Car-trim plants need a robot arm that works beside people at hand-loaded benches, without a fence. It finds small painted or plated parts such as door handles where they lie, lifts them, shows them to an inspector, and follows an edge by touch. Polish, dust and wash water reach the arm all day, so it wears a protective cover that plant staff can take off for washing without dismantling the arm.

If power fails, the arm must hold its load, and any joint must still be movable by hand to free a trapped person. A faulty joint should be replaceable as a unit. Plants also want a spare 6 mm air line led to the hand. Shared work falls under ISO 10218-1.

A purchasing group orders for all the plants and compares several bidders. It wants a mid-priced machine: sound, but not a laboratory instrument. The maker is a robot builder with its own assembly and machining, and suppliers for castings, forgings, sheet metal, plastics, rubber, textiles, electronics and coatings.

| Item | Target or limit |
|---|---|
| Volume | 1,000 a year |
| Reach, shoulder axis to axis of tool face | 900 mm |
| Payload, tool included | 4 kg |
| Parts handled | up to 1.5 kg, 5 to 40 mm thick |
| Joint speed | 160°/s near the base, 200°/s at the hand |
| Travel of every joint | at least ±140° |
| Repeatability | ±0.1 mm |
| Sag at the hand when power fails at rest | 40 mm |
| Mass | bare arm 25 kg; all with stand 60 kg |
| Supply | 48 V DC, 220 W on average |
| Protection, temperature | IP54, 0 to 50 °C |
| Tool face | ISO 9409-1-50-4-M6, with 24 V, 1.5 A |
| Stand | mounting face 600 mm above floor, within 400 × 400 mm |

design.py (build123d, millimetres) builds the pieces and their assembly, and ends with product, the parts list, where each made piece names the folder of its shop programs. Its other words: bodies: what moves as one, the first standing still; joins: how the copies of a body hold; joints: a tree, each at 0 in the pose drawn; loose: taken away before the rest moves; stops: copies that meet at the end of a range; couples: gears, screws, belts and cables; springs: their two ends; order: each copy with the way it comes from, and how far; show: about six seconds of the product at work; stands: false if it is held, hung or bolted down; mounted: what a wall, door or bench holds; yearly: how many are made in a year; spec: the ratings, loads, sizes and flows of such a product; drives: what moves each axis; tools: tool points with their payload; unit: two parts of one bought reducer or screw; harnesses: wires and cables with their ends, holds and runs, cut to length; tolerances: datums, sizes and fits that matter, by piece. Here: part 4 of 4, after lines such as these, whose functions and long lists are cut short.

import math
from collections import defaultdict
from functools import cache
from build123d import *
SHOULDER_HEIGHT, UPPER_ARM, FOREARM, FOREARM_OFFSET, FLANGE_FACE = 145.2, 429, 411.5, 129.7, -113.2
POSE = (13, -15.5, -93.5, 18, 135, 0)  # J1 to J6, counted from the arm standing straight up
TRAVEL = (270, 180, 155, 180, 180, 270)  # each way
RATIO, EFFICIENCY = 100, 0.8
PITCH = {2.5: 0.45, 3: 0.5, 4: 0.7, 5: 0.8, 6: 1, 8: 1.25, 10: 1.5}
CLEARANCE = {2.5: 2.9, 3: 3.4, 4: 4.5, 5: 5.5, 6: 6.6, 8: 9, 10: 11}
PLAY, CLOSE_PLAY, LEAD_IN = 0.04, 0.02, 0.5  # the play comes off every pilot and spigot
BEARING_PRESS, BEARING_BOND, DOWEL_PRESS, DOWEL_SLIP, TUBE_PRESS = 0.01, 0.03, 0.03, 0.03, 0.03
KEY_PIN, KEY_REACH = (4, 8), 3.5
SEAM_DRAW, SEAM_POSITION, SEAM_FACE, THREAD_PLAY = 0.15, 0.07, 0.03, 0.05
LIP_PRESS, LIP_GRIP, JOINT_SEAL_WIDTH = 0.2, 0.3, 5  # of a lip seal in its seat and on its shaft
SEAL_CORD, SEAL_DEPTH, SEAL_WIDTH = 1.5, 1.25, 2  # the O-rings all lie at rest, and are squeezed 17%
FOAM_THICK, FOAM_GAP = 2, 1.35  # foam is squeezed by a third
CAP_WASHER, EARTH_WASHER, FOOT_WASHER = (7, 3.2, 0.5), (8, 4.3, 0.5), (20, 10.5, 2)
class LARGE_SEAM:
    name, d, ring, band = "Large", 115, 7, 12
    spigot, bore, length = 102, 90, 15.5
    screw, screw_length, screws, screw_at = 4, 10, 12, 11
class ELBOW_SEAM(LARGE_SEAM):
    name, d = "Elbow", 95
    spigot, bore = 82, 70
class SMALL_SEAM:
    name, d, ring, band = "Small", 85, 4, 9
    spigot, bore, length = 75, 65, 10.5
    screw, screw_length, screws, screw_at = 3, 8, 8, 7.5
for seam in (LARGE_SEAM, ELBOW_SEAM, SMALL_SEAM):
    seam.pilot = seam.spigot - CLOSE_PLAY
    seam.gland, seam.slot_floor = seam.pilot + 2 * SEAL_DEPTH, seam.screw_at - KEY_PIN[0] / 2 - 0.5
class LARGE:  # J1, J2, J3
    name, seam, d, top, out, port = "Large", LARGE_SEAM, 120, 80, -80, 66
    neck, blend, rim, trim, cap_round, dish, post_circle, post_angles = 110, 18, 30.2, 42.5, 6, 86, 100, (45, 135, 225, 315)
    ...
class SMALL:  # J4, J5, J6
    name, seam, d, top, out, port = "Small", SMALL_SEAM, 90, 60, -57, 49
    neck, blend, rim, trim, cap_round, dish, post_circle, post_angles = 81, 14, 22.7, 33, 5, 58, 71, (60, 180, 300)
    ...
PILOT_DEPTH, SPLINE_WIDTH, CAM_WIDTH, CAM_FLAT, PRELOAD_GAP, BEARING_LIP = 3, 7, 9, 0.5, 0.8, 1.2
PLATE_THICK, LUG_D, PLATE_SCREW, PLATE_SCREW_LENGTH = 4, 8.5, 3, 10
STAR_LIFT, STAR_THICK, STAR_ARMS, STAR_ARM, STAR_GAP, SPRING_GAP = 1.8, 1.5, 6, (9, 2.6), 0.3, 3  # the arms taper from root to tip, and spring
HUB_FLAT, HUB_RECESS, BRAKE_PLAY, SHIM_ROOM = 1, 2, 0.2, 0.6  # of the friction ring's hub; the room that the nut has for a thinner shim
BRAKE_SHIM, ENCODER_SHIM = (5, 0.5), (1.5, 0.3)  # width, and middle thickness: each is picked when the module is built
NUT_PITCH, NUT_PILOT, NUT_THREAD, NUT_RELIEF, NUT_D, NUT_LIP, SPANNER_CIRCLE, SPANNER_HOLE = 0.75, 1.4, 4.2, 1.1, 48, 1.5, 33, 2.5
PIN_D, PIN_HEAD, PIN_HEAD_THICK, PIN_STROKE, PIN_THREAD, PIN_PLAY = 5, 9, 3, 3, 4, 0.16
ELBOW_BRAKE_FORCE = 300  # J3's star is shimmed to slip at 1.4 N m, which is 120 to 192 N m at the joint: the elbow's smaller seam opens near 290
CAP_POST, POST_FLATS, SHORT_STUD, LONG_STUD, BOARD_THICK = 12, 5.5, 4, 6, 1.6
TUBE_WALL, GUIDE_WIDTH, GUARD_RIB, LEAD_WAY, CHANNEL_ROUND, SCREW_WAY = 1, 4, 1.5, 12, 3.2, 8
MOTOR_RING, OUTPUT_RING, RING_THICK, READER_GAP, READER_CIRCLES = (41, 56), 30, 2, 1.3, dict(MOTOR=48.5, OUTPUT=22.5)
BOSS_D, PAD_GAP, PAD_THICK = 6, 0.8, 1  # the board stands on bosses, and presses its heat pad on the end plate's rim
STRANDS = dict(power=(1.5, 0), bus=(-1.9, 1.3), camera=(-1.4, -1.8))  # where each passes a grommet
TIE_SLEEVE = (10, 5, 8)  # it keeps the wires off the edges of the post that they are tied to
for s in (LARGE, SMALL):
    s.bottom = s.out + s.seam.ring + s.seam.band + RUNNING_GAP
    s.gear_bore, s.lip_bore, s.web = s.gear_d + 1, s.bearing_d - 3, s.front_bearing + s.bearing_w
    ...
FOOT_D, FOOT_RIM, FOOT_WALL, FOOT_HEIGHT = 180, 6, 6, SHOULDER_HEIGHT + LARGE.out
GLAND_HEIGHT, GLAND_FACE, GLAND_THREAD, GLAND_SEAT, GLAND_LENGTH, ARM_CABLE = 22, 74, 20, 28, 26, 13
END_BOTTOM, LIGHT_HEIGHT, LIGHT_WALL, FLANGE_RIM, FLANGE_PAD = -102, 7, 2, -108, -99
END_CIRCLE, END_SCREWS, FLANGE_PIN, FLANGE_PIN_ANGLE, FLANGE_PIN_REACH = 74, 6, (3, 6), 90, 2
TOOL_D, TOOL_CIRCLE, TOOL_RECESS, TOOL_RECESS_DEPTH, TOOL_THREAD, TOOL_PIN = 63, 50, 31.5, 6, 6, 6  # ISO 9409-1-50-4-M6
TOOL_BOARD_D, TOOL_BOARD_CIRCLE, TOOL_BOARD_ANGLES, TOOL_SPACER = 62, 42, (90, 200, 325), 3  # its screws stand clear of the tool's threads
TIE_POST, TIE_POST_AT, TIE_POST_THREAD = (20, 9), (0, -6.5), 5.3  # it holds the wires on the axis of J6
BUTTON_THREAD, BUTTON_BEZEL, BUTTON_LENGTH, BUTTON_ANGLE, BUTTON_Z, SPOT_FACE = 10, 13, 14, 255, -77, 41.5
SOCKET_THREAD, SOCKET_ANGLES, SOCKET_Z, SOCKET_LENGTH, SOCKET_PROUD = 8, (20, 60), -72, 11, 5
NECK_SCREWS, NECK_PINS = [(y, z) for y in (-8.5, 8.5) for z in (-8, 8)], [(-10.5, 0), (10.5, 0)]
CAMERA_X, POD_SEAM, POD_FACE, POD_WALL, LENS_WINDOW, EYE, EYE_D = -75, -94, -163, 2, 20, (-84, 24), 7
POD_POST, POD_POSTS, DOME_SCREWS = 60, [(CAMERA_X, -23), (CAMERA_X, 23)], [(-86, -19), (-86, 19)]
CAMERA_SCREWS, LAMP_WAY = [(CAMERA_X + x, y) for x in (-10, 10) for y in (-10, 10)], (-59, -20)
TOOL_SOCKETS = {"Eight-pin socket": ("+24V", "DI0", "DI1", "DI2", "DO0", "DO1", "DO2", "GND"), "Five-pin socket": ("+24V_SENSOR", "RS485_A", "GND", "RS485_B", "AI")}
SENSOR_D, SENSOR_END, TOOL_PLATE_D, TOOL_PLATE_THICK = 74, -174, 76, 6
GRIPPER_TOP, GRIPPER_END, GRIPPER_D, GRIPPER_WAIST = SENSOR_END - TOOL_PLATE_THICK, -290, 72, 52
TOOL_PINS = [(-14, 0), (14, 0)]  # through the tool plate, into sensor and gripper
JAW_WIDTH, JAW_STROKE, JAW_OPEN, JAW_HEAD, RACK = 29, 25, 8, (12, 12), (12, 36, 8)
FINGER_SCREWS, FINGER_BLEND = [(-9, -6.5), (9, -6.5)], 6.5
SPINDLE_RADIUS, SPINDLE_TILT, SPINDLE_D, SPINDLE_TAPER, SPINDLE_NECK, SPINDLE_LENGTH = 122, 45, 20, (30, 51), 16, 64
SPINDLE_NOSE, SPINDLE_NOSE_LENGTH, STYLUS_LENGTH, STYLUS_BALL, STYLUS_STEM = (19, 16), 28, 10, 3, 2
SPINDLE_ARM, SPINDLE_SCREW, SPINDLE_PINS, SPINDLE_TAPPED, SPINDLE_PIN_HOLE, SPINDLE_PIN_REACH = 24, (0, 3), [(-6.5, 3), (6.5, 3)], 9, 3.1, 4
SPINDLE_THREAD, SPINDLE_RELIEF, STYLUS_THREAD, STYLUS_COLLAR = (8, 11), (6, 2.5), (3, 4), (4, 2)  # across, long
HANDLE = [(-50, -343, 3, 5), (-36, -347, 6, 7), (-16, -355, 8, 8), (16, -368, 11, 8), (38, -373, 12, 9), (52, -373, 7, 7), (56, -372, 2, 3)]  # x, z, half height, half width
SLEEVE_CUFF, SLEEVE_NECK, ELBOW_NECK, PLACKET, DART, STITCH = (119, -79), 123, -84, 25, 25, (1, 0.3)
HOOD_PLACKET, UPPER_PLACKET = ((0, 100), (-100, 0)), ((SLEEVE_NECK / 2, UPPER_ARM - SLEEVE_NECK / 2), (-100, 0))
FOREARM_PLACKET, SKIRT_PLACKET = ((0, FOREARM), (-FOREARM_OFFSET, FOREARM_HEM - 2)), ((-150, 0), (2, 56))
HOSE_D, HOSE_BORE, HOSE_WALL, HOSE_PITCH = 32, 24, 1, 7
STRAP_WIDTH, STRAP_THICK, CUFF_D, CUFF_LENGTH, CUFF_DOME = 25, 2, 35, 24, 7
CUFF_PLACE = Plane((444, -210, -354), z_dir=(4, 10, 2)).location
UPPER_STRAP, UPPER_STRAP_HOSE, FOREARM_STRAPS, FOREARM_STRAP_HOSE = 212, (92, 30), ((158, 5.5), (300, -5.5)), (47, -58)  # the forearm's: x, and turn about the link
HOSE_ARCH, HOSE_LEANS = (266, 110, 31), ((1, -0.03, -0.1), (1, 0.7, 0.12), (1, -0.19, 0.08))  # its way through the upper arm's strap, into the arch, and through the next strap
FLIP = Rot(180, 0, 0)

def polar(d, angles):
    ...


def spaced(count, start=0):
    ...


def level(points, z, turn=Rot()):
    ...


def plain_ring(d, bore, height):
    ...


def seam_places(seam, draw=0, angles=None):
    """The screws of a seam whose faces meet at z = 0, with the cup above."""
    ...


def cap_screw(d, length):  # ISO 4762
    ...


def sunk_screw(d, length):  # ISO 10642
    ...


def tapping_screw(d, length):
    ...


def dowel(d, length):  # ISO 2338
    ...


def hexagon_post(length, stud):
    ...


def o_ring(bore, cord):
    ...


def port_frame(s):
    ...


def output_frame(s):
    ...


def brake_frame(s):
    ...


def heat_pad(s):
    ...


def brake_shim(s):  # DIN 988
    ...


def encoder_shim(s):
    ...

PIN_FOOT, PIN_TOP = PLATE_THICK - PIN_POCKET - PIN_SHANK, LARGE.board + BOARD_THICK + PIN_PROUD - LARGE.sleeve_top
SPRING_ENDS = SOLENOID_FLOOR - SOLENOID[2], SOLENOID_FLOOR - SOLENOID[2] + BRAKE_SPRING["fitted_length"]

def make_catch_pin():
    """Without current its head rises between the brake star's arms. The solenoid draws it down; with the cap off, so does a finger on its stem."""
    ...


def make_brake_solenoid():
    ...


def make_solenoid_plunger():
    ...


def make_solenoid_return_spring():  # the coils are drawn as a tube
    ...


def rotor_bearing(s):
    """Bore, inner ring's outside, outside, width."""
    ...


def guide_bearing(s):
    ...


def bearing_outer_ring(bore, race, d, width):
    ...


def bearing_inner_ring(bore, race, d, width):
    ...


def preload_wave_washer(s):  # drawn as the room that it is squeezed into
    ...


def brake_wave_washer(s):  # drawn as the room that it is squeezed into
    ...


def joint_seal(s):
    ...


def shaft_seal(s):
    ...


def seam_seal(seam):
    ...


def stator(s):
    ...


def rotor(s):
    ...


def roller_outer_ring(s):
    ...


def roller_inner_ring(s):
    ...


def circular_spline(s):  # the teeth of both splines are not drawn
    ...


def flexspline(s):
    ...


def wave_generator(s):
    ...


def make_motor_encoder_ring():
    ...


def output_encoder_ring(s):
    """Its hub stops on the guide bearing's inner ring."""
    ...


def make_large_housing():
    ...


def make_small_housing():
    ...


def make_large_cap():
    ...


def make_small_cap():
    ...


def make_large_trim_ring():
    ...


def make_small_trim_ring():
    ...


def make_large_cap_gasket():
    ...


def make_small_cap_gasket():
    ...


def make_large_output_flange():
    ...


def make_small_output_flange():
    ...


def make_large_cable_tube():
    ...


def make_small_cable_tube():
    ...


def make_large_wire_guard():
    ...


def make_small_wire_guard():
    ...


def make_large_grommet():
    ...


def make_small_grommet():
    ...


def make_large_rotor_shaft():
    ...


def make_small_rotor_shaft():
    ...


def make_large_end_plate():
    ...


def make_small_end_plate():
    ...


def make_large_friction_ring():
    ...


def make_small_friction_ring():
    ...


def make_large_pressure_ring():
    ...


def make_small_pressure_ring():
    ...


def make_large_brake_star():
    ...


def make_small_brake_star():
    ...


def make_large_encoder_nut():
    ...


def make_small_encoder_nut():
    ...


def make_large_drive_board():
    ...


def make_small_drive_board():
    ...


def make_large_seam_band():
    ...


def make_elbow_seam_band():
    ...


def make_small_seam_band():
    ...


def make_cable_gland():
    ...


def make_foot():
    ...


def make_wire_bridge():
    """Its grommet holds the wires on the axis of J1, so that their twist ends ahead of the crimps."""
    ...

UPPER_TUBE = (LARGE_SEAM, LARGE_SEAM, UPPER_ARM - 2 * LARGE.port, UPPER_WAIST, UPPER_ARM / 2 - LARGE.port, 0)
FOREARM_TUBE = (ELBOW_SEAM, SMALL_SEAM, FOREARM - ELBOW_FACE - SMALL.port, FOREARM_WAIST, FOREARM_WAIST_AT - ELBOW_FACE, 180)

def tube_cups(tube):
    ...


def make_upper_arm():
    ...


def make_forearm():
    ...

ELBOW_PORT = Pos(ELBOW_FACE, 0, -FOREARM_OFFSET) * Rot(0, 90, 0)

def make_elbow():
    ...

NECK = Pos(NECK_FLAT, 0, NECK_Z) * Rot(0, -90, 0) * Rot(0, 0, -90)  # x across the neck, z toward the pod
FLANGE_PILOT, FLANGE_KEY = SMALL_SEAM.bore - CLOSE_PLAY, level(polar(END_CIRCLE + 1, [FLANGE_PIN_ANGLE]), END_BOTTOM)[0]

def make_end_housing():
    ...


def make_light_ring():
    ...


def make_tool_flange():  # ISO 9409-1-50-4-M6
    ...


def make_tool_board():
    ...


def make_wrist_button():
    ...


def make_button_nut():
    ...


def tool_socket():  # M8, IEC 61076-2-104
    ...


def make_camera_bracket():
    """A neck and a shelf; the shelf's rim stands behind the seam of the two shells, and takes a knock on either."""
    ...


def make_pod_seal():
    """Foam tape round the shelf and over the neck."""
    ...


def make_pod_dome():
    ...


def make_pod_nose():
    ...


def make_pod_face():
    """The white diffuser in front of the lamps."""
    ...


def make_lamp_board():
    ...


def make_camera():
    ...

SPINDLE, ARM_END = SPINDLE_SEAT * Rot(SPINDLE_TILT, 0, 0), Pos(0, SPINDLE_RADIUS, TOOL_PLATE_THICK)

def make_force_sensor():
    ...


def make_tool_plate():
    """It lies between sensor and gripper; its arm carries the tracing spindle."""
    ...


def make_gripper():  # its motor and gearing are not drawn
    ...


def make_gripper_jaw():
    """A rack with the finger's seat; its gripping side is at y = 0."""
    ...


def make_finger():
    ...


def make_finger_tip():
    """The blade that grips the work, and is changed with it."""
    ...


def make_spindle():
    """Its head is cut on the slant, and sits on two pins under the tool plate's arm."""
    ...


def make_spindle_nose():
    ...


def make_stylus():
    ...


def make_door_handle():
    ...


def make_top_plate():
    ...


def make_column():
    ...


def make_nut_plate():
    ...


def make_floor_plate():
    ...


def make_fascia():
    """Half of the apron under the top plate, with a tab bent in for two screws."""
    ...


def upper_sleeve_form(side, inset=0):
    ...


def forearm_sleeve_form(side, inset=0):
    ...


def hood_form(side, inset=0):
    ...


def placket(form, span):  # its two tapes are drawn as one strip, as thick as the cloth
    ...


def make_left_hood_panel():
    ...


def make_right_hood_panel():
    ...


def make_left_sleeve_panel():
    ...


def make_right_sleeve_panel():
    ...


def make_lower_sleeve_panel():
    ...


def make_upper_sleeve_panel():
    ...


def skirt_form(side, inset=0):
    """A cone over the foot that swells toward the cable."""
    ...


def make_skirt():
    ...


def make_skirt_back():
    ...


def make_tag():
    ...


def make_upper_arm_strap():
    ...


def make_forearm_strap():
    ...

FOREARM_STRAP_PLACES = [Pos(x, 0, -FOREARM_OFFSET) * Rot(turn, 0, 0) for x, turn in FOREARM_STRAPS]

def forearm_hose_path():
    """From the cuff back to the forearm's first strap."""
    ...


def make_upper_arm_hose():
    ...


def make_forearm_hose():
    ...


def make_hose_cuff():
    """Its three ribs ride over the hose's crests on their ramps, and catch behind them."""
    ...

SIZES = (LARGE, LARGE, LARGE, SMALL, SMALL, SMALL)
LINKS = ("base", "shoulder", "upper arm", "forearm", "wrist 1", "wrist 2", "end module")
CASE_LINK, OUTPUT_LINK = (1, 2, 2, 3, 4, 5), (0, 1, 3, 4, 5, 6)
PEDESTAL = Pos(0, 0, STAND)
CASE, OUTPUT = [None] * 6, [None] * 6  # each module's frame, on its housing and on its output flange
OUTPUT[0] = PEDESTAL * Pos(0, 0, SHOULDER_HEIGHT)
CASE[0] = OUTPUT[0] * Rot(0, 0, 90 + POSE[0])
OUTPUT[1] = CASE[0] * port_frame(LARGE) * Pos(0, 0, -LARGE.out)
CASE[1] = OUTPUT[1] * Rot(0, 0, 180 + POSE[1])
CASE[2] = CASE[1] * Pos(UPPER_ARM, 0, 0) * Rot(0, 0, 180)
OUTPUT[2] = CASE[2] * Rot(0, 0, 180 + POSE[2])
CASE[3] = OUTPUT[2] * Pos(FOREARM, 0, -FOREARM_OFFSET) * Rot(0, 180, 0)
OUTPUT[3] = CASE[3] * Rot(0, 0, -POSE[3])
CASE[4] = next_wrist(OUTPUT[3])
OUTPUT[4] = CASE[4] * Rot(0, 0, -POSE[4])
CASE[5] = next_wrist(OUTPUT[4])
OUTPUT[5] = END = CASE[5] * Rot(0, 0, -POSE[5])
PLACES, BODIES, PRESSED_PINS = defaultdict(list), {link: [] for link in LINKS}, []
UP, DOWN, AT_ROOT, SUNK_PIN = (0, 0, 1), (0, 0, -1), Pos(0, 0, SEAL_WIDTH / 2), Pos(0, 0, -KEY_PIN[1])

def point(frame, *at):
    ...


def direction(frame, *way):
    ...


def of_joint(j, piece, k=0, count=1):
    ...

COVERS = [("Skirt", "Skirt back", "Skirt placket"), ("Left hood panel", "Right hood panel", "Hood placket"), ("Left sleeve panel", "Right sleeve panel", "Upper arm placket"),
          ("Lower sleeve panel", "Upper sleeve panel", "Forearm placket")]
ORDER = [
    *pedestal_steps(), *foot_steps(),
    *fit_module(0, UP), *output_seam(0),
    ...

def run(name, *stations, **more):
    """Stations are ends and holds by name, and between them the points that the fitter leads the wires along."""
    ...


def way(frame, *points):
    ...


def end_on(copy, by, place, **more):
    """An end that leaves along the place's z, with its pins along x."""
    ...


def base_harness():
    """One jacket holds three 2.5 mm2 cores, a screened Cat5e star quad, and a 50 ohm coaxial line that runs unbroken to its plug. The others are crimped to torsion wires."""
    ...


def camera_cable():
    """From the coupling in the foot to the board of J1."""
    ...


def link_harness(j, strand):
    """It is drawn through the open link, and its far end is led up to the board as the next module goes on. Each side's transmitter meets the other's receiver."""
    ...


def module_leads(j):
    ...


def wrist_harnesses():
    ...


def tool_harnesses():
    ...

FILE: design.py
def hose():
    """A corrugated hose round a spare air line, which ends under the cuff. It lies loose on the floor, and flexes over the base and the elbow."""
    rise = way(PEDESTAL, (-100, 230, -575), (-28, 155, -510), (31, 128, -385), (61, 135, -294), (62, 135, -212), (72, 155, 3), (63, 172, 110)) + way(CASE[1], (9, 93, 30), (108, 86, 30))
    arch = way(CASE[1], (292, 129, 32), (333, 156, 25), (377, 173, 7), (418, 176, -17), (463, 163, -54), (496, 133, -92), (516, 93, -126), (522, 50, -151),
               (519, 3, -169), (503, -55, -182), (485, -114, -185))
    tail = way(OUTPUT[2], *forearm_hose_path().positions([k / 12 for k in range(11, 0, -1)]))
    cover = f"conduit {HOSE_BORE}"
    return {"name": "Hose", "after": "Forearm strap-2",
            "ends": {"floor": {"by": "open", "at": [-160, 340, HOSE_D / 2 + 1], "out": [0.5, -1, 0]}, "cuff": end_on("Hose cuff-1", "fitting", OUTPUT[2] * CUFF_PLACE)},
            "holds": {"strap 1": {"by": "Upper arm strap-1", "at": point(CASE[1], UPPER_STRAP, *UPPER_STRAP_HOSE), "along": direction(CASE[1], *HOSE_LEANS[0])},
                      "arch": {"at": point(CASE[1], *HOSE_ARCH), "along": direction(CASE[1], *HOSE_LEANS[1])},
                      "strap 2": {"by": "Forearm strap-1", "at": point(OUTPUT[2] * FOREARM_STRAP_PLACES[0], 0, *FOREARM_STRAP_HOSE), "along": direction(OUTPUT[2], *HOSE_LEANS[2])}},
            "runs": [run("hose rise", "floor", *rise, "strap 1", cover=cover), run("hose bend", "strap 1", "arch"),
                     run("hose arch", "arch", *arch, "strap 2", cover=cover), run("hose tail", "strap 2", *tail, "cuff")],
            "cables": [{"kind": "black PU hose 6x4", "d": 6, "from": "floor", "to": "cuff"}]}


HARNESSES = [base_harness(), camera_cable(), *[link_harness(j, strand) for j in range(6) for strand in STRANDS], *[leads for j in range(6) for leads in module_leads(j)],
             *wrist_harnesses(), *tool_harnesses(), hose()]

# ================================================================ parts list
DARK, SILVER, CLOTH_BLUE = "#7a7470 paint", "#d2d0ce paint", "#9db1c7 fabric"
CAST, BAR, STEEL = "aluminium A356", "aluminium 6061-T6", "mild steel S235"


def made(name, material, finish, **more):
    return {name: {"folder": name.lower().replace(" ", "_"), "material": material, "finish": finish, **more}}


def bought(name, what, material=None, finish=None, grams=None, **more):
    given = {"material": material, "finish": finish, "grams": grams}
    return {name: {"bought": what, **{key: value for key, value in given.items() if value}, **more}}


def threads(places, d, depth, male=False, pitch=None):
    return [{"male": male, "d": d, "pitch": pitch or PITCH[d], "from": point(p, 0, 0, 0), "to": point(p, 0, 0, -depth)} for p in places]


def seal_entry(name, bore):
    return bought(name, f"ORING {bore}x{SEAL_CORD}", "rubber NBR")


def post_entry(name, length, stud, grams):
    return bought(name, f"hexagon standoff M3 x {length} + {stud}, male-female", "brass", "nickel", grams, threads=threads([Pos()], 3, stud, True) + threads([Pos(0, 0, length)], 3, 8))


def module_pieces(s):
    n, steel = s.name, "bearing steel 100Cr6"
    # Flange, pilot and bolt circles are those of a CSG-2UH, whose size 25 bears 140 N m on average and 204 at peak; it is ordered bored through
    gear = f"strain wave reducer unit, size {s.gear}, ratio {RATIO}, hollow, with sealed crossed roller bearing"
    motor = f"frameless brushless servo motor {s.stator} x {s.stack[1] - s.stack[0]}, 48 V {s.watts} W, with winding thermistor"
    guide = f"ball bearing {s.guide}-2RS, {s.tube} x {s.guide_d} x {GUIDE_WIDTH}"
    return {
        **made(f"{n} housing", CAST, DARK),
        **made(f"{n} cap", "PC-ABS", "#6f6a66 plastic"),
        **made(f"{n} trim ring", "PC-ABS", "#dcdad8 plastic"),
        **made(f"{n} cap gasket", "foam", "dark grey foam"),
        **made(f"{n} output flange", BAR, "aluminium"),
        **made(f"{n} cable tube", "stainless steel 304", "stainless steel"),
        **made(f"{n} wire guard", "rubber NBR", "black rubber"),
        **made(f"{n} grommet", "rubber NBR", "black rubber"),
        **made(f"{n} rotor shaft", "alloy steel 42CrMo4", "steel", threads=threads([Pos(0, 0, s.guide_seat)], s.nut_thread, NUT_THREAD - NUT_RELIEF, True, NUT_PITCH)),
        **made(f"{n} end plate", BAR, "aluminium"),
        **made(f"{n} friction ring", "phosphor bronze", "bronze"),
        **made(f"{n} pressure ring", "phosphor bronze", "bronze"),
        **made(f"{n} brake star", "spring steel", "blackened steel"),
        **made(f"{n} encoder nut", BAR, "aluminium", threads=threads([Pos(0, 0, s.guide_seat)], s.nut_thread, NUT_THREAD - SHIM_ROOM, False, NUT_PITCH)),
        **made(f"{n} drive board", "FR4", "green"),
        **bought(f"{n} stator", motor, "electrical steel M270-35A", "copper", s.grams["stator"]),
        **bought(f"{n} rotor", motor, "steel C45", "blackened steel", s.grams["rotor"]),
        **bought(f"{n} circular spline", gear, "ductile iron", "steel", s.grams["circular"]),
        **bought(f"{n} flexspline", gear, "alloy steel 42CrMo4", "steel", s.grams["flex"]),
        **bought(f"{n} wave generator", gear, steel, "steel", s.grams["cam"]),
        **bought(f"{n} crossed roller bearing outer ring", gear, steel, "steel", s.grams["outer"]),
        **bought(f"{n} crossed roller bearing inner ring", gear, steel, "steel", s.grams["inner"],
                 threads=threads(level(polar(s.out_circle, spaced(s.out_screws)), s.gear_face, FLIP), s.out_screw, s.inner_ring - 1)),
        **bought(f"{n} bearing outer ring", f"BEARING {s.bearing}"),  # 2RS: its lips keep the gear's grease from motor and brake
        **bought(f"{n} bearing inner ring", f"BEARING {s.bearing}"),
        **bought(f"{n} guide bearing outer ring", guide, steel, "steel", 2),
        **bought(f"{n} guide bearing inner ring", guide, steel, "steel", 1.4),
        **bought(f"{n} preload wave washer", f"bearing preload wave washer for a {s.bearing_d} bore, free height 2", "spring steel", "blackened steel"),
        **bought(f"{n} brake wave washer", f"nested wave washer {s.brake_seat + 1} x {s.star_hub}, free height 5.5, {s.brake_force} N at {SPRING_GAP}",
                 "spring steel", "blackened steel", s.grams["spring"]),
        **bought(f"{n} brake shim", f"shim ring DIN 988 {s.brake_seat} x {s.brake_seat + 2 * BRAKE_SHIM[0]}, 0.1 to 1 thick, picked for the slip torque", "steel DC01", "steel"),
        **bought(f"{n} encoder shim", f"precision shim ring {s.shaft} x {s.shaft + 2 * ENCODER_SHIM[0]:g}, 0.1 to 0.5 thick in steps of 0.05, picked for the air gap",
                 "stainless spring steel 301", "stainless steel"),
        **bought(f"{n} output encoder ring", f"magnetic nonius encoder ring {s.tube} x {OUTPUT_RING} on a steel hub, 32 and 31 pole pairs", "stainless steel 430", "dark grey plastic", 5),
        **bought(f"{n} joint seal", "low-friction rotary lip seal {} x {} x {}, greased".format(*s.joint_seal, JOINT_SEAL_WIDTH), "rubber NBR", "black rubber"),
        **bought(f"{n} shaft seal", f"rotary lip seal {s.tube} x {s.cam_bore} x {s.shaft_seal_width}", "rubber NBR", "black rubber"),
        **bought(f"{n} heat pad", f"self-adhesive thermal gap pad {PAD_THICK} thick, 3 W/mK, insulating", "silicone", "grey rubber"),
        **bought(f"{n} gear screw", f"ISO4762 M{s.gear_screw}x{s.gear_screw_length}"),
        **bought(f"{n} output screw", f"ISO4762 M{s.out_screw}x{s.out_screw_length}"),
    }


SOLENOID_UNIT = f"pull solenoid 12 V 2 W, 48 V for 50 ms, {PIN_STROKE} mm stroke, with return spring"
GRIPPER_UNIT = "parallel gripper with servo motor, encoder, rack and digital inputs, 24 V, 50 mm stroke, 130 N"
# Screws, posts, plungers and encoder nuts get medium thread lock, except the earth screw and those that touch plastics
CAP_SCREWS = {"Solenoid screw": (2.5, 8), "Cap screw": (3, 8), "Camera screw": (3, 8), "Tool board screw": (3, 10), "Tool flange screw": (3, 10), "Spindle screw": (5, 12), "Finger screw": (3, 12),
              "Tip screw": (3, 14), "Bracket screw": (3, 20), "Earth screw": (4, 8), "Bridge screw": (4, 8), "Fascia screw": (5, 8), "Gripper screw": (5, 45), "Sensor screw": (6, 16), "Column bolt": (8, 16), "Foot bolt": (10, 25)}
SUNK_SCREWS = {"End plate screw": (PLATE_SCREW, PLATE_SCREW_LENGTH), "Nose screw": (3, 16), "Tool plate screw": (5, 12),
               **{f"Seam screw M{seam.screw}": (seam.screw, seam.screw_length) for seam in (LARGE_SEAM, SMALL_SEAM)}}
PIECES = {
    **module_pieces(LARGE), **module_pieces(SMALL),
    **made("Foot", CAST, SILVER), **made("Upper arm", CAST, DARK), **made("Elbow", CAST, "#aaa7a4 paint"), **made("Forearm", CAST, DARK),
    **{k: v for seam in (LARGE_SEAM, ELBOW_SEAM, SMALL_SEAM) for k, v in made(f"{seam.name} seam band", "rubber EPDM", "#66625e rubber" if seam is SMALL_SEAM else "#3a3836 rubber").items()},
    **{k: v for seam in (LARGE_SEAM, ELBOW_SEAM, SMALL_SEAM) for k, v in seal_entry(f"{seam.name} seam seal", seam.spigot).items()},
    **seal_entry("Tool flange seal", SMALL_SEAM.bore),
    **bought("Elbow brake wave washer", f"nested wave washer {LARGE.brake_seat + 1} x {LARGE.star_hub}, free height 5.5, {ELBOW_BRAKE_FORCE} N at {SPRING_GAP}",
             "spring steel", "blackened steel", 7.5),
    **bought("Motor encoder ring", "magnetic nonius encoder ring {} x {} on a steel back, 64 and 63 pole pairs".format(*MOTOR_RING), "stainless steel 430", "dark grey plastic", 13),
    **bought("Pod seal", f"self-adhesive closed-cell EPDM foam tape, {FOAM_THICK} thick", "foam", "dark grey foam", 0.6),
    **bought("Cap washer", "NYLON M3", finish="black plastic"), **bought("Foot washer", "ISO7089 M10"),
    **bought("Earth washer", "serrated lock washer DIN 6798 A 4.3", "spring steel", "zinc steel", 0.1),
    **made("Wire bridge", "stainless steel 304", "stainless steel"),
    **made("Catch pin", "case-hardening steel 16MnCr5", "steel"),
    **bought("Brake solenoid", SOLENOID_UNIT, "steel DC01", "blue plastic", 9),
    **bought("Solenoid plunger", SOLENOID_UNIT, "free-cutting steel 11SMnPb30", "steel", 1.5, threads=threads([Pos(0, 0, PIN_FOOT + PIN_THREAD)], 3, PIN_THREAD, True)),
    **bought("Solenoid return spring", SOLENOID_UNIT, "spring steel", "steel", 0.1),
    **post_entry("Tie post", *TIE_POST, 4.5), **post_entry("Cap post", CAP_POST, LONG_STUD, 2.5), **post_entry("Pod post", POD_POST, SHORT_STUD, 13),
    **bought("Tie sleeve", "silicone tube {} x {}, {} long".format(*TIE_SLEEVE), "silicone", "grey rubber"),
    **made("End housing", BAR, "#d8d6d4 anodised aluminium"), **made("Tool flange", BAR, "aluminium"), **made("Light ring", "PC", "#cfe2f5 plastic"),
    **made("Tool board", "FR4", "green"), **made("Lamp board", "FR4", "green"), **made("Camera bracket", BAR, "aluminium"),
    **made("Pod dome", "PC-ABS", SILVER), **made("Pod nose", "PC-ABS", SILVER), **made("Pod face", "acrylic", "white plastic"),
    **bought("Camera", "5 megapixel colour camera module with autofocus lens and FPD-Link serializer, fed over its coax, 12 V 1.5 W", BAR, "black paint", 70,
             threads=threads(level([(x - CAMERA_X, y) for x, y in CAMERA_SCREWS], 0), 3, 6)),
    **bought("Lens window", f"coated glass window {LENS_WINDOW} x 1", "glass", "#2a2238 glass", 1),
    **bought("Eye window", f"tinted glass window {EYE_D} x 1", "glass", "#1c1c1c glass", 0.1),
    **bought("Wrist button", "sealed metal push button M10, 24 V 2 A, with leads", "stainless steel 303", "chrome", 7, threads=threads([Pos()], BUTTON_THREAD, 10, True, 1)),
    **bought("Button nut", "panel nut M10 x 1", "brass", "nickel", 1, threads=threads([Pos()], BUTTON_THREAD, 2, False, 1)),
    **{k: v for name, nets in TOOL_SOCKETS.items() for k, v in bought(name, f"sealed M8 panel socket, {len(nets)} pins, 30 V 1.5 A, with leads", "brass", "black paint", 6,
                                                                     threads=threads([Pos()], SOCKET_THREAD, SOCKET_LENGTH, True, 1)).items()},
    **bought("Board spacer", f"round spacer 3.2 x 5.5 x {TOOL_SPACER}", "brass", "nickel", 0.4),
    **bought("Column screw", "ISO10642 M5x16", finish="blackened steel"), **bought("Dome screw", "TAPPING 2.9x13"), **bought("Bracket pin", "ISO2338 3x10"), **bought("Locating pin", "ISO2338 6x14"),
    **bought("Key pin", "ISO2338 {}x{}".format(*KEY_PIN)), **bought("Flange pin", "ISO2338 {}x{}".format(*FLANGE_PIN)),
    **bought("Force sensor", "six-axis force and torque sensor, 24 V 2 W, ISO 9409-1-50-4-M6", "stainless steel 304", "#948d85 stainless steel", 600,
             threads=threads(level(polar(TOOL_CIRCLE, spaced(4)), SENSOR_END, FLIP), 5, 10)),
    **made("Tool plate", BAR, "aluminium"), **made("Finger", BAR, "aluminium"), **made("Finger tip", BAR, "aluminium"),
    **bought("Gripper", GRIPPER_UNIT, BAR, "black paint", 900),
    **bought("Gripper jaw", GRIPPER_UNIT, "stainless steel 420", "steel", 50, threads=threads([Pos(x, JAW_HEAD[0], z) * Rot(-90, 0, 0) for x, z in FINGER_SCREWS], 3, 8)),
    **made("Spindle", BAR, "#b4aea6 anodised aluminium", threads=threads([Pos(0, 0, -SPINDLE_LENGTH - SPINDLE_RELIEF[1])], SPINDLE_THREAD[0], SPINDLE_THREAD[1] - SPINDLE_RELIEF[1], True)),
    **made("Spindle nose", BAR, "#242220 anodised aluminium", threads=threads([Pos()], *SPINDLE_THREAD)),
    **bought("Stylus", f"ball stylus M3, {STYLUS_LENGTH} long, with a {STYLUS_BALL} mm hardened ball", "stainless steel 420", "steel", 0.7,
             threads=threads([Pos(0, 0, STYLUS_THREAD[1])], *STYLUS_THREAD, True)),
    **bought("Door handle", "car door handle", "ABS", "chrome", 25, prop=True),
    **made("Floor plate", STEEL, "black paint"), **made("Top plate", STEEL, "#2b2725 paint"), **made("Nut plate", STEEL, "black paint"),
    **made("Column", STEEL, "black paint"), **made("Fascia", "steel DC01", "#6aac34 paint"),
    **bought("Cable gland", "cable gland M20 x 1.5 for 10 to 14 mm", "PA6", "black plastic", 12, threads=threads([Pos()], GLAND_THREAD, 9, True, 1.5)),
    **made("Tag", "acrylic", "white plastic"), **{k: v for *panels, _ in COVERS for name in panels for k, v in made(name, "fabric", CLOTH_BLUE).items()},
    **{k: v for *_, name in COVERS for k, v in bought(name, f"cloth-faced hook-and-loop tape, {PLACKET} wide", "fabric", CLOTH_BLUE).items()},
    **bought("Upper arm hose", f"corrugated hose, {HOSE_D} across, by the metre: the stretch on the upper arm", "PA6", "black plastic", flexible=True),
    **bought("Forearm hose", f"corrugated hose, {HOSE_D} across, by the metre: the stretch on the forearm", "PA6", "black plastic", flexible=True),
    **bought("Hose cuff", "ribbed rubber end cap for a 32 mm corrugated hose", "rubber EPDM", "black rubber"),
    **bought("Upper arm strap", f"hook-and-loop strap {STRAP_WIDTH} x 450 with conduit holder", "fabric", "black fabric", 30),
    **bought("Forearm strap", f"hook-and-loop strap {STRAP_WIDTH} x 380 with conduit loop", "fabric", "black fabric", 20),
    **{name: {"bought": f"ISO4762 M{d}x{length}", **({"finish": "stainless steel"} if name in ("Gripper screw", "Finger screw", "Tip screw") else {})} for name, (d, length) in CAP_SCREWS.items()},
    **{name: {"bought": f"ISO10642 M{d}x{length}"} for name, (d, length) in SUNK_SCREWS.items()},
}


def module_joins(j):
    glued = [("stator", "housing"), ("rotor", "rotor shaft"), ("wave generator", "rotor shaft"), ("guide bearing outer ring", "encoder nut"), ("heat pad", "end plate"),
             ("friction ring", "rotor shaft"), ("trim ring", "cap"), ("cap gasket", "housing")]
    pressed = [("cable tube", "crossed roller bearing inner ring"), ("output encoder ring", "cable tube"), ("wire guard", "output flange"), ("grommet", "drive board"),
               ("joint seal", "housing"), ("shaft seal", "wave generator")]
    return [*[[of_joint(j, a), of_joint(j, b), how] for how, pairs in (("glue", glued), ("press", pressed)) for a, b in pairs],
            [f"Tie sleeve-{j + 1}", f"Cap post-{1 + sum(len(s.post_angles) for s in SIZES[:j])}", "press"],
            [f"Motor encoder ring-{j + 1}", of_joint(j, "encoder nut"), "glue"],
            [of_joint(j, "bearing outer ring", 1, 2), of_joint(j, "end plate"), "glue"],
            *[[of_joint(j, "bearing inner ring", k, 2), of_joint(j, "rotor shaft"), "press"] for k in (0, 1)]]


def module_joints(j):
    name, case, at = f"J{j + 1}", LINKS[CASE_LINK[j]], point(CASE[j], 0, 0, SIZES[j].gear_face)
    axis = direction(CASE[j], *(UP if j < 3 else DOWN))
    return [{"name": name, "type": "hinge", "on": LINKS[j], "moves": LINKS[j + 1], "at": at, "axis": axis, "range": [-TRAVEL[j] - POSE[j], TRAVEL[j] - POSE[j]]},
            {"name": name + " rotor", "type": "hinge", "on": case, "moves": name + " rotor", "at": at, "axis": axis},
            {"name": name + " brake", "type": "slide", "on": case, "moves": name + " catch", "at": point(CASE[j] * brake_frame(SIZES[j]), 0, 0, 0),
             "axis": direction(CASE[j], *UP), "range": [0, PIN_STROKE]}]  # at 0 the solenoid has current, and the brake is off


def fit(at, size, **more):
    return {"at": [round(v, 3) for v in at], "size": size, "ra": 1.6, **more}


def face_fit(at, place):
    return {"at": [round(v, 3) for v in at], "place": place}


def spigot_fit(frame, seam):
    taps = [{"at": point(frame * p, 0, 0, 2 - seam.screw_length), "d": seam.screw, "position": SEAM_POSITION} for p in seam_places(seam, SEAM_DRAW)]
    return [fit(point(frame, -seam.pilot / 2, 0, 3), "h7"), face_fit(point(frame, -seam.gland / 2 - 1, 0, 0), SEAM_FACE), *taps]


def cup_fit(frame, seam):
    sunk = [{"at": point(frame * p, 0, 0, -0.8 * seam.screw), "d": CLEARANCE[seam.screw], "position": SEAM_POSITION} for p in seam_places(seam)]
    return [fit(point(frame, seam.spigot / 2, 0, 4), "H7"), face_fit(point(frame, seam.d / 2 - 1.5, 0, 0), SEAM_FACE), *sunk]


def module_fits(s):
    collar, seat = s.joint_seal
    return {f"{s.name} housing": [*spigot_fit(port_frame(s), s.seam), fit((s.gear_pilot / 2, 0, s.gear_seat + PILOT_DEPTH / 2), "H7"), fit((seat / 2, 0, s.seal_floor - 2), "H8"),
                                  fit((s.stator / 2, 0, sum(s.stack) / 2), "H7", position=0.03), fit((s.bearing_d / 2, 0, s.front_bearing + s.bearing_w / 2), "H7", position=0.03)],
            f"{s.name} rotor shaft": [*[fit((s.journal / 2, 0, z + s.bearing_w / 2), "h5") for z in (s.front_bearing, s.rear_bearing)],
                                      fit((0, (s.cam_bore - CLOSE_PLAY) / 2, s.cam_top - CAM_WIDTH / 2), "h6", position=0.01), fit((s.rotor_seat / 2, 0, sum(s.stack) / 2), "h6")],
            f"{s.name} cable tube": [fit(((s.tube + TUBE_PRESS) / 2, 0, s.gear_face + 5), "h6"), fit(((s.tube - BEARING_PRESS) / 2, 0, s.rings), "h6", ra=0.4)],
            f"{s.name} encoder nut": [fit(((s.journal + CLOSE_PLAY) / 2, 0, s.shoulder - 0.5), "H7"), fit(((s.guide_d + CLOSE_PLAY) / 2, 0, s.rings - 2), "H7", position=0.03),
                                      fit(((MOTOR_RING[0] - PLAY) / 2, 0, s.rings + 0.6), "h7"), face_fit((NUT_D / 2 - 1, 0, s.rings), 0.03), face_fit((s.guide_d / 2 - 0.25, 0, s.guide_seat), 0.03)],
            f"{s.name} friction ring": [fit(((s.journal + BEARING_BOND) / 2, 0, s.plate), "H7"), face_fit((s.shaft / 2 + 1, 0, s.plate + STAR_LIFT), 0.03)],
            f"{s.name} end plate": [fit(((s.stator - PLAY) / 2, 0, s.sleeve_top - 1), "h7"), fit(((s.bearing_d + BEARING_BOND) / 2, 0, s.sleeve_top), "H7", position=0.03),
                                    *[face_fit((*boss, s.board), 0.05) for boss in polar(s.post_circle + BOSS_D - 1, s.post_angles)]],
            f"{s.name} output flange": [*cup_fit(output_frame(s), s.seam), fit((collar / 2, 0, s.gear_face), "h9", ra=0.8), fit((s.nose / 2, 0, s.gear_face + 0.6), "H7")]}


FITS = {**module_fits(LARGE), **module_fits(SMALL),
        **{name: [feature for cup in tube_cups(tube) for feature in cup_fit(*cup)] for name, tube in (("Upper arm", UPPER_TUBE), ("Forearm", FOREARM_TUBE))},
        "Foot": spigot_fit(Pos(0, 0, FOOT_HEIGHT), LARGE_SEAM),
        "Elbow": [*spigot_fit(Pos(0, 0, LARGE.out), LARGE_SEAM), *spigot_fit(ELBOW_PORT, ELBOW_SEAM)],
        "End housing": [*spigot_fit(output_frame(SMALL), SMALL_SEAM), fit((SMALL_SEAM.bore / 2, 0, END_BOTTOM + 2), "H7"),
                        *[fit(point(NECK, *pin, -3), "H7", position=0.02) for pin in NECK_PINS]],
        "Tool flange": [fit((FLANGE_PILOT / 2, 0, END_BOTTOM + 1.5), "h7"), fit((TOOL_D / 2, 0, FLANGE_FACE + 3), "h8"), fit((TOOL_RECESS / 2, 0, FLANGE_FACE + 3), "H7"),
                        fit((-TOOL_CIRCLE / 2, 0, FLANGE_FACE + 3), "H7", position=0.05)],
        "Tool plate": [*[fit((*pin, TOOL_PLATE_THICK / 2), "H7", position=PLAY) for pin in TOOL_PINS], *[fit(point(ARM_END, *pin, -3), "H7", position=PLAY) for pin in SPINDLE_PINS]],
        "Camera bracket": [fit(point(NECK, *pin, 3), "H7", position=0.02) for pin in NECK_PINS]}
# The lengths that set the encoders' air gap count from these faces; with bearing and rings they add up to 0.18 each way, and the shim takes 0.2.
DATUMS = {f"{s.name} {piece}": {"datums": [[d / 2, 0, z]]} for s in (LARGE, SMALL)
          for piece, d, z in (("end plate", s.lip_bore + 1, s.plate - BEARING_LIP), ("friction ring", s.shaft + 2, s.plate - BEARING_LIP), ("encoder nut", s.shaft + 2, s.nut))}


def copies(name, piece):
    return [place * piece for place in PLACES[name]]


if __name__ == "__main__":
    assembly = Compound(children=[
        *copies("Floor plate", make_floor_plate()),  # Floor plate
        *copies("Nut plate", make_nut_plate()),  # Nut plate
        *copies("Column", make_column()),  # Column
        *copies("Top plate", make_top_plate()),  # Top plate
        *copies("Fascia", make_fascia()),  # Fascia
        *copies("Foot", make_foot()),  # Foot
        *copies("Cable gland", make_cable_gland()),  # Cable gland

        *copies("Wire bridge", make_wire_bridge()),  # Wire bridge
        *copies("Upper arm", make_upper_arm()),  # Upper arm
        *copies("Elbow", make_elbow()),  # Elbow
        *copies("Forearm", make_forearm()),  # Forearm
        *copies("Large seam band", make_large_seam_band()),  # Large seam band
        *copies("Elbow seam band", make_elbow_seam_band()),  # Elbow seam band
        *copies("Small seam band", make_small_seam_band()),  # Small seam band
        *copies("Large housing", make_large_housing()),  # Large housing
        *copies("Large cap", make_large_cap()),  # Large cap
        *copies("Large trim ring", make_large_trim_ring()),  # Large trim ring
        *copies("Large cap gasket", make_large_cap_gasket()),  # Large cap gasket
        *copies("Large output flange", make_large_output_flange()),  # Large output flange
        *copies("Large cable tube", make_large_cable_tube()),  # Large cable tube
        *copies("Large wire guard", make_large_wire_guard()),  # Large wire guard
        *copies("Large grommet", make_large_grommet()),  # Large grommet
        *copies("Large rotor shaft", make_large_rotor_shaft()),  # Large rotor shaft
        *copies("Large end plate", make_large_end_plate()),  # Large end plate
        *copies("Large friction ring", make_large_friction_ring()),  # Large friction ring
        *copies("Large pressure ring", make_large_pressure_ring()),  # Large pressure ring
        *copies("Large brake shim", brake_shim(LARGE)),  # Large brake shim
        *copies("Large encoder shim", encoder_shim(LARGE)),  # Large encoder shim
        *copies("Large brake star", make_large_brake_star()),  # Large brake star
        *copies("Large encoder nut", make_large_encoder_nut()),  # Large encoder nut
        *copies("Large drive board", make_large_drive_board()),  # Large drive board
        *copies("Large stator", stator(LARGE)),  # Large stator
        *copies("Large rotor", rotor(LARGE)),  # Large rotor
        *copies("Large circular spline", circular_spline(LARGE)),  # Large circular spline
        *copies("Large flexspline", flexspline(LARGE)),  # Large flexspline
        *copies("Large wave generator", wave_generator(LARGE)),  # Large wave generator
        *copies("Large heat pad", heat_pad(LARGE)),  # Large heat pad
        *copies("Large output encoder ring", output_encoder_ring(LARGE)),  # Large output encoder ring
        *copies("Large bearing outer ring", bearing_outer_ring(*rotor_bearing(LARGE))),  # Large bearing outer ring
        *copies("Large guide bearing outer ring", bearing_outer_ring(*guide_bearing(LARGE))),  # Large guide bearing outer ring
        *copies("Large bearing inner ring", bearing_inner_ring(*rotor_bearing(LARGE))),  # Large bearing inner ring
        *copies("Large guide bearing inner ring", bearing_inner_ring(*guide_bearing(LARGE))),  # Large guide bearing inner ring
        *copies("Large preload wave washer", preload_wave_washer(LARGE)),  # Large preload wave washer
        *copies("Large brake wave washer", brake_wave_washer(LARGE)),  # Large brake wave washer
        *copies("Elbow brake wave washer", brake_wave_washer(LARGE)),  # Elbow brake wave washer
        *copies("Large joint seal", joint_seal(LARGE)),  # Large joint seal
        *copies("Large shaft seal", shaft_seal(LARGE)),  # Large shaft seal
        *copies("Large crossed roller bearing outer ring", roller_outer_ring(LARGE)),  # Large crossed roller bearing outer ring
        *copies("Large crossed roller bearing inner ring", roller_inner_ring(LARGE)),  # Large crossed roller bearing inner ring
        *copies("Large gear screw", cap_screw(LARGE.gear_screw, LARGE.gear_screw_length)),  # Large gear screw
        *copies("Large output screw", cap_screw(LARGE.out_screw, LARGE.out_screw_length)),  # Large output screw
        *copies("Small housing", make_small_housing()),  # Small housing
        *copies("Small cap", make_small_cap()),  # Small cap
        *copies("Small trim ring", make_small_trim_ring()),  # Small trim ring
        *copies("Small cap gasket", make_small_cap_gasket()),  # Small cap gasket
        *copies("Small output flange", make_small_output_flange()),  # Small output flange
        *copies("Small cable tube", make_small_cable_tube()),  # Small cable tube
        *copies("Small wire guard", make_small_wire_guard()),  # Small wire guard
        *copies("Small grommet", make_small_grommet()),  # Small grommet
        *copies("Small rotor shaft", make_small_rotor_shaft()),  # Small rotor shaft
        *copies("Small end plate", make_small_end_plate()),  # Small end plate
        *copies("Small friction ring", make_small_friction_ring()),  # Small friction ring
        *copies("Small pressure ring", make_small_pressure_ring()),  # Small pressure ring
        *copies("Small brake shim", brake_shim(SMALL)),  # Small brake shim
        *copies("Small encoder shim", encoder_shim(SMALL)),  # Small encoder shim
        *copies("Small brake star", make_small_brake_star()),  # Small brake star
        *copies("Small encoder nut", make_small_encoder_nut()),  # Small encoder nut
        *copies("Small drive board", make_small_drive_board()),  # Small drive board
        *copies("Small stator", stator(SMALL)),  # Small stator
        *copies("Small rotor", rotor(SMALL)),  # Small rotor
        *copies("Small circular spline", circular_spline(SMALL)),  # Small circular spline
        *copies("Small flexspline", flexspline(SMALL)),  # Small flexspline
        *copies("Small wave generator", wave_generator(SMALL)),  # Small wave generator
        *copies("Small heat pad", heat_pad(SMALL)),  # Small heat pad
        *copies("Small output encoder ring", output_encoder_ring(SMALL)),  # Small output encoder ring
        *copies("Small bearing outer ring", bearing_outer_ring(*rotor_bearing(SMALL))),  # Small bearing outer ring
        *copies("Small guide bearing outer ring", bearing_outer_ring(*guide_bearing(SMALL))),  # Small guide bearing outer ring
        *copies("Small bearing inner ring", bearing_inner_ring(*rotor_bearing(SMALL))),  # Small bearing inner ring
        *copies("Small guide bearing inner ring", bearing_inner_ring(*guide_bearing(SMALL))),  # Small guide bearing inner ring
        *copies("Small preload wave washer", preload_wave_washer(SMALL)),  # Small preload wave washer
        *copies("Small brake wave washer", brake_wave_washer(SMALL)),  # Small brake wave washer
        *copies("Small joint seal", joint_seal(SMALL)),  # Small joint seal
        *copies("Small shaft seal", shaft_seal(SMALL)),  # Small shaft seal
        *copies("Small crossed roller bearing outer ring", roller_outer_ring(SMALL)),  # Small crossed roller bearing outer ring
        *copies("Small crossed roller bearing inner ring", roller_inner_ring(SMALL)),  # Small crossed roller bearing inner ring
        *copies("Small gear screw", cap_screw(SMALL.gear_screw, SMALL.gear_screw_length)),  # Small gear screw
        *copies("Small output screw", cap_screw(SMALL.out_screw, SMALL.out_screw_length)),  # Small output screw
        *copies("Motor encoder ring", make_motor_encoder_ring()),  # Motor encoder ring
        *copies("Catch pin", make_catch_pin()),  # Catch pin
        *copies("Brake solenoid", make_brake_solenoid()),  # Brake solenoid
        *copies("Solenoid plunger", make_solenoid_plunger()),  # Solenoid plunger
        *copies("Solenoid return spring", make_solenoid_return_spring()),  # Solenoid return spring
        *copies("End housing", make_end_housing()),  # End housing
        *copies("Tool flange", make_tool_flange()),  # Tool flange
        *copies("Light ring", make_light_ring()),  # Light ring
        *copies("Tool board", make_tool_board()),  # Tool board
        *copies("Lamp board", make_lamp_board()),  # Lamp board
        *copies("Camera bracket", make_camera_bracket()),  # Camera bracket
        *copies("Pod seal", make_pod_seal()),  # Pod seal
        *copies("Pod dome", make_pod_dome()),  # Pod dome
        *copies("Pod nose", make_pod_nose()),  # Pod nose
        *copies("Pod face", make_pod_face()),  # Pod face
        *copies("Camera", make_camera()),  # Camera
        *copies("Wrist button", make_wrist_button()),  # Wrist button
        *copies("Button nut", make_button_nut()),  # Button nut
        *copies("Force sensor", make_force_sensor()),  # Force sensor
        *copies("Tool plate", make_tool_plate()),  # Tool plate
        *copies("Gripper", make_gripper()),  # Gripper
        *copies("Gripper jaw", make_gripper_jaw()),  # Gripper jaw
        *copies("Finger", make_finger()),  # Finger
        *copies("Finger tip", make_finger_tip()),  # Finger tip
        *copies("Spindle", make_spindle()),  # Spindle
        *copies("Spindle nose", make_spindle_nose()),  # Spindle nose
        *copies("Stylus", make_stylus()),  # Stylus
        *copies("Door handle", make_door_handle()),  # Door handle
        *copies("Skirt", make_skirt()),  # Skirt
        *copies("Skirt back", make_skirt_back()),  # Skirt back
        *copies("Tag", make_tag()),  # Tag
        *copies("Left hood panel", make_left_hood_panel()),  # Left hood panel
        *copies("Right hood panel", make_right_hood_panel()),  # Right hood panel
        *copies("Left sleeve panel", make_left_sleeve_panel()),  # Left sleeve panel
        *copies("Right sleeve panel", make_right_sleeve_panel()),  # Right sleeve panel
        *copies("Lower sleeve panel", make_lower_sleeve_panel()),  # Lower sleeve panel
        *copies("Upper sleeve panel", make_upper_sleeve_panel()),  # Upper sleeve panel
        *copies("Skirt placket", placket(skirt_form, SKIRT_PLACKET)),  # Skirt placket
        *copies("Hood placket", placket(hood_form, HOOD_PLACKET)),  # Hood placket
        *copies("Upper arm placket", placket(upper_sleeve_form, UPPER_PLACKET)),  # Upper arm placket
        *copies("Forearm placket", placket(forearm_sleeve_form, FOREARM_PLACKET)),  # Forearm placket
        *copies("Upper arm strap", make_upper_arm_strap()),  # Upper arm strap
        *copies("Forearm strap", make_forearm_strap()),  # Forearm strap
        *copies("Upper arm hose", make_upper_arm_hose()),  # Upper arm hose
        *copies("Forearm hose", make_forearm_hose()),  # Forearm hose
        *copies("Hose cuff", make_hose_cuff()),  # Hose cuff
        *copies("Tie post", hexagon_post(*TIE_POST)),  # Tie post
        *copies("Cap post", hexagon_post(CAP_POST, LONG_STUD)),  # Cap post
        *copies("Tie sleeve", plain_ring(*TIE_SLEEVE)),  # Tie sleeve
        *copies("Pod post", hexagon_post(POD_POST, SHORT_STUD)),  # Pod post
        *copies("Board spacer", plain_ring(5.5, 3.2, TOOL_SPACER)),  # Board spacer
        *copies("Lens window", plain_ring(LENS_WINDOW, 0, 1)),  # Lens window
        *copies("Eye window", plain_ring(EYE_D, 0, 1)),  # Eye window
        *copies("Eight-pin socket", tool_socket()),  # Eight-pin socket
        *copies("Five-pin socket", tool_socket()),  # Five-pin socket
        *copies("Large seam seal", seam_seal(LARGE_SEAM)),  # Large seam seal
        *copies("Elbow seam seal", seam_seal(ELBOW_SEAM)),  # Elbow seam seal
        *copies("Small seam seal", seam_seal(SMALL_SEAM)),  # Small seam seal
        *copies("Tool flange seal", o_ring(SMALL_SEAM.bore, SEAL_CORD)),  # Tool flange seal
        *copies("Cap washer", plain_ring(*CAP_WASHER)),  # Cap washer
        *copies("Earth washer", plain_ring(*EARTH_WASHER)),  # Earth washer
        *copies("Foot washer", plain_ring(*FOOT_WASHER)),  # Foot washer
        *copies("Column screw", sunk_screw(5, 16)),  # Column screw
        *copies("Bracket pin", dowel(3, 10)),  # Bracket pin
        *copies("Locating pin", dowel(6, 14)),  # Locating pin
        *copies("Key pin", dowel(*KEY_PIN)),  # Key pin
        *copies("Flange pin", dowel(*FLANGE_PIN)),  # Flange pin
        *copies("Dome screw", tapping_screw(2.9, 13)),  # Dome screw
        *copies("Cap screw", cap_screw(*CAP_SCREWS["Cap screw"])),  # Cap screw
        *copies("Camera screw", cap_screw(*CAP_SCREWS["Camera screw"])),  # Camera screw
        *copies("Tool board screw", cap_screw(*CAP_SCREWS["Tool board screw"])),  # Tool board screw
        *copies("Tool flange screw", cap_screw(*CAP_SCREWS["Tool flange screw"])),  # Tool flange screw
        *copies("Spindle screw", cap_screw(*CAP_SCREWS["Spindle screw"])),  # Spindle screw
        *copies("Finger screw", cap_screw(*CAP_SCREWS["Finger screw"])),  # Finger screw
        *copies("Tip screw", cap_screw(*CAP_SCREWS["Tip screw"])),  # Tip screw
        *copies("Bracket screw", cap_screw(*CAP_SCREWS["Bracket screw"])),  # Bracket screw
        *copies("Earth screw", cap_screw(*CAP_SCREWS["Earth screw"])),  # Earth screw
        *copies("Bridge screw", cap_screw(*CAP_SCREWS["Bridge screw"])),  # Bridge screw
        *copies("Fascia screw", cap_screw(*CAP_SCREWS["Fascia screw"])),  # Fascia screw
        *copies("Gripper screw", cap_screw(*CAP_SCREWS["Gripper screw"])),  # Gripper screw
        *copies("Sensor screw", cap_screw(*CAP_SCREWS["Sensor screw"])),  # Sensor screw
        *copies("Column bolt", cap_screw(*CAP_SCREWS["Column bolt"])),  # Column bolt
        *copies("Foot bolt", cap_screw(*CAP_SCREWS["Foot bolt"])),  # Foot bolt
        *copies("Solenoid screw", cap_screw(*CAP_SCREWS["Solenoid screw"])),  # Solenoid screw
        *copies("End plate screw", sunk_screw(*SUNK_SCREWS["End plate screw"])),  # End plate screw
        *copies("Nose screw", sunk_screw(*SUNK_SCREWS["Nose screw"])),  # Nose screw
        *copies("Tool plate screw", sunk_screw(*SUNK_SCREWS["Tool plate screw"])),  # Tool plate screw
        *copies("Seam screw M4", sunk_screw(*SUNK_SCREWS["Seam screw M4"])),  # Seam screw M4
        *copies("Seam screw M3", sunk_screw(*SUNK_SCREWS["Seam screw M3"])),  # Seam screw M3
    ])

product = {
    "name": "Six-axis collaborative robot arm with wrist camera and protective sleeve",
    "yearly": 1000,
    "pieces": PIECES,
    "bodies": BODIES,
    "joins": [
        *[join for j in range(6) for join in module_joins(j)],
        *PRESSED_PINS, ["Large grommet-1", "Wire bridge-1", "press"], ["Tie sleeve-7", "Tie post-1", "press"],
        # Under the top plate the column has a fillet of leg 4, 76 long, in the middle of each flat; its corners, where the foot's threads come out, stay bare
        ["Column-1", "Floor plate-1", "weld"], ["Column-1", "Top plate-1", "weld"], ["Nut plate-1", "Column-1", "weld"],  # MIG fillets
        ["Locating pin-1", "Top plate-1", "press"], ["Locating pin-2", "Top plate-1", "press"],
        ["Bracket pin-1", "End housing-1", "press"], ["Bracket pin-2", "End housing-1", "press"],
        ["Lens window-1", "Pod nose-1", "glue"], ["Eye window-1", "Pod nose-1", "glue"],
        ["Pod face-1", "Pod nose-1", "glue"],  # double-sided tape, which peels off to reach the nose's screws
        ["Camera bracket-1", "End housing-1", "glue"],  # a film of flange sealant; screws and pins carry the load
        ["Pod seal-1", "Camera bracket-1", "glue"], ["Light ring-1", "End housing-1", "glue"],  # the ring lies in clear silicone, which seals its windows
        *[[first + "-1", other + "-1", "sew"] for first, *others in COVERS for other in others],
        ["Skirt-1", "Top plate-1", "rests"], ["Skirt back-1", "Top plate-1", "rests"], ["Left hood panel-1", "Large cap-1", "rests"], ["Right hood panel-1", "Large cap-1", "rests"],
        ["Tag-1", "Skirt-1", "glue"], ["Tag-2", "Upper arm strap-1", "glue"], ["Tag-3", "Force sensor-1", "glue"],
        ["Upper arm strap-1", "Right sleeve panel-1", "tie"], ["Forearm strap-1", "Upper sleeve panel-1", "tie"], ["Forearm strap-2", "Upper sleeve panel-1", "tie"],  # hook and loop
        ["Upper arm strap-1", "Upper arm hose-1", "tie"], ["Forearm strap-1", "Forearm hose-1", "tie"], ["Forearm strap-2", "Forearm hose-1", "tie"], ["Hose cuff-1", "Forearm hose-1", "snap"],
    ],
    "joints": [
        *[joint for j in range(6) for joint in module_joints(j)],
        *[{"name": name, "type": "slide", "on": LINKS[6], "moves": body, "at": point(END, 0, 0, GRIPPER_END), "axis": direction(END, 0, way, 0),
           "range": [-JAW_OPEN, JAW_STROKE - JAW_OPEN]} for name, body, way in (("grip", "rear jaw", 1), ("front jaw", "front jaw", -1))],
        {"name": "work", "type": "slide", "on": LINKS[6], "moves": "work", "at": point(END, 0, 0, HANDLE[2][1]), "axis": direction(END, *DOWN), "range": [0, 60], "loose": True},
    ],
    "couples": [
        *[{"follows": f"J{j + 1} rotor", "drive": f"J{j + 1}", "ratio": RATIO if j < 2 else -RATIO, "between": [of_joint(j, "wave generator"), of_joint(j, "flexspline")], "unit": True} for j in range(6)],
        {"follows": "front jaw", "drive": "grip", "ratio": 1, "between": ["Gripper jaw-2", "Gripper jaw-1"], "unit": True},
    ],
    "stops": [{"joint": f"J{j + 1} brake", "at": at, "between": pair} for j in range(6)
              for at, pair in ((0, [f"Catch pin-{j + 1}", of_joint(j, "end plate")]), (PIN_STROKE, [f"Solenoid plunger-{j + 1}", f"Brake solenoid-{j + 1}"]))],
    "springs": [{"copy": f"Solenoid return spring-{j + 1}", "from": [LINKS[CASE_LINK[j]], point(CASE[j] * brake_frame(s), 0, 0, SPRING_ENDS[0])],
                 "to": [f"J{j + 1} catch", point(CASE[j] * brake_frame(s), 0, 0, SPRING_ENDS[1])]} for j, s in enumerate(SIZES)],
    "drives": [  # with the arm level and 4 kg at the flange J2 holds 120 N m
        *[{"joint": f"J{j + 1}", "by": [of_joint(j, "stator"), of_joint(j, "rotor")], "rated": s.rated, "peak": s.peak, "speed": s.speed, "brake": True} for j, s in enumerate(SIZES)],
        {"joint": "grip", "by": ["Gripper-1", "Gripper jaw-1"], "rated": 130, "peak": 185, "speed": 75, "brake": True},
    ],
    "tools": [{"on": "Tool flange-1", "at": point(END, 0, 0, FLANGE_FACE), "payload_kg": 4}],  # the tool's 2.2 kg are part of these 4 kg
    "harnesses": HARNESSES,
    "tolerances": {name: {"general": "ISO 2768-mK", **DATUMS.get(name, {}), "features": features} for name, features in FITS.items()},
    "order": ORDER,
    "show": [
        {"move": {"J2": 12, "J3": 14, "J4": -20, "J5": -45, "J6": 60}, "seconds": 1.2},
        {"move": {"J1": 75, "J6": -90}, "seconds": 1.4},
        {"move": {"J2": -22, "J3": 10, "J4": 13}, "seconds": 1.2},
        {"move": {"grip": 16, "work": 60}, "seconds": 0.6},
        {"move": {"grip": 0, "work": 0}, "seconds": 0.6},
        {"move": {"J1": 0, "J2": 0, "J3": 0, "J4": 0, "J5": 0, "J6": 0}, "seconds": 1.6},
    ],
    "stands": False,
    "mounted": ["Floor plate-1"],
    # Mass: the arm's 22.6 kg, and an estimate of 2.2 kg for the tool, 1 kg for sleeve and hose and 27 kg for the pedestal. Watts and IP54 are the arm's.
    "spec": {"grams": 22600 + 2200 + 1000 + 27000, "volts": 48, "watts": 220, "ip": 54, "celsius": [0, 50], "mates": [["Tool flange-1", "PCD 50"]]},
}
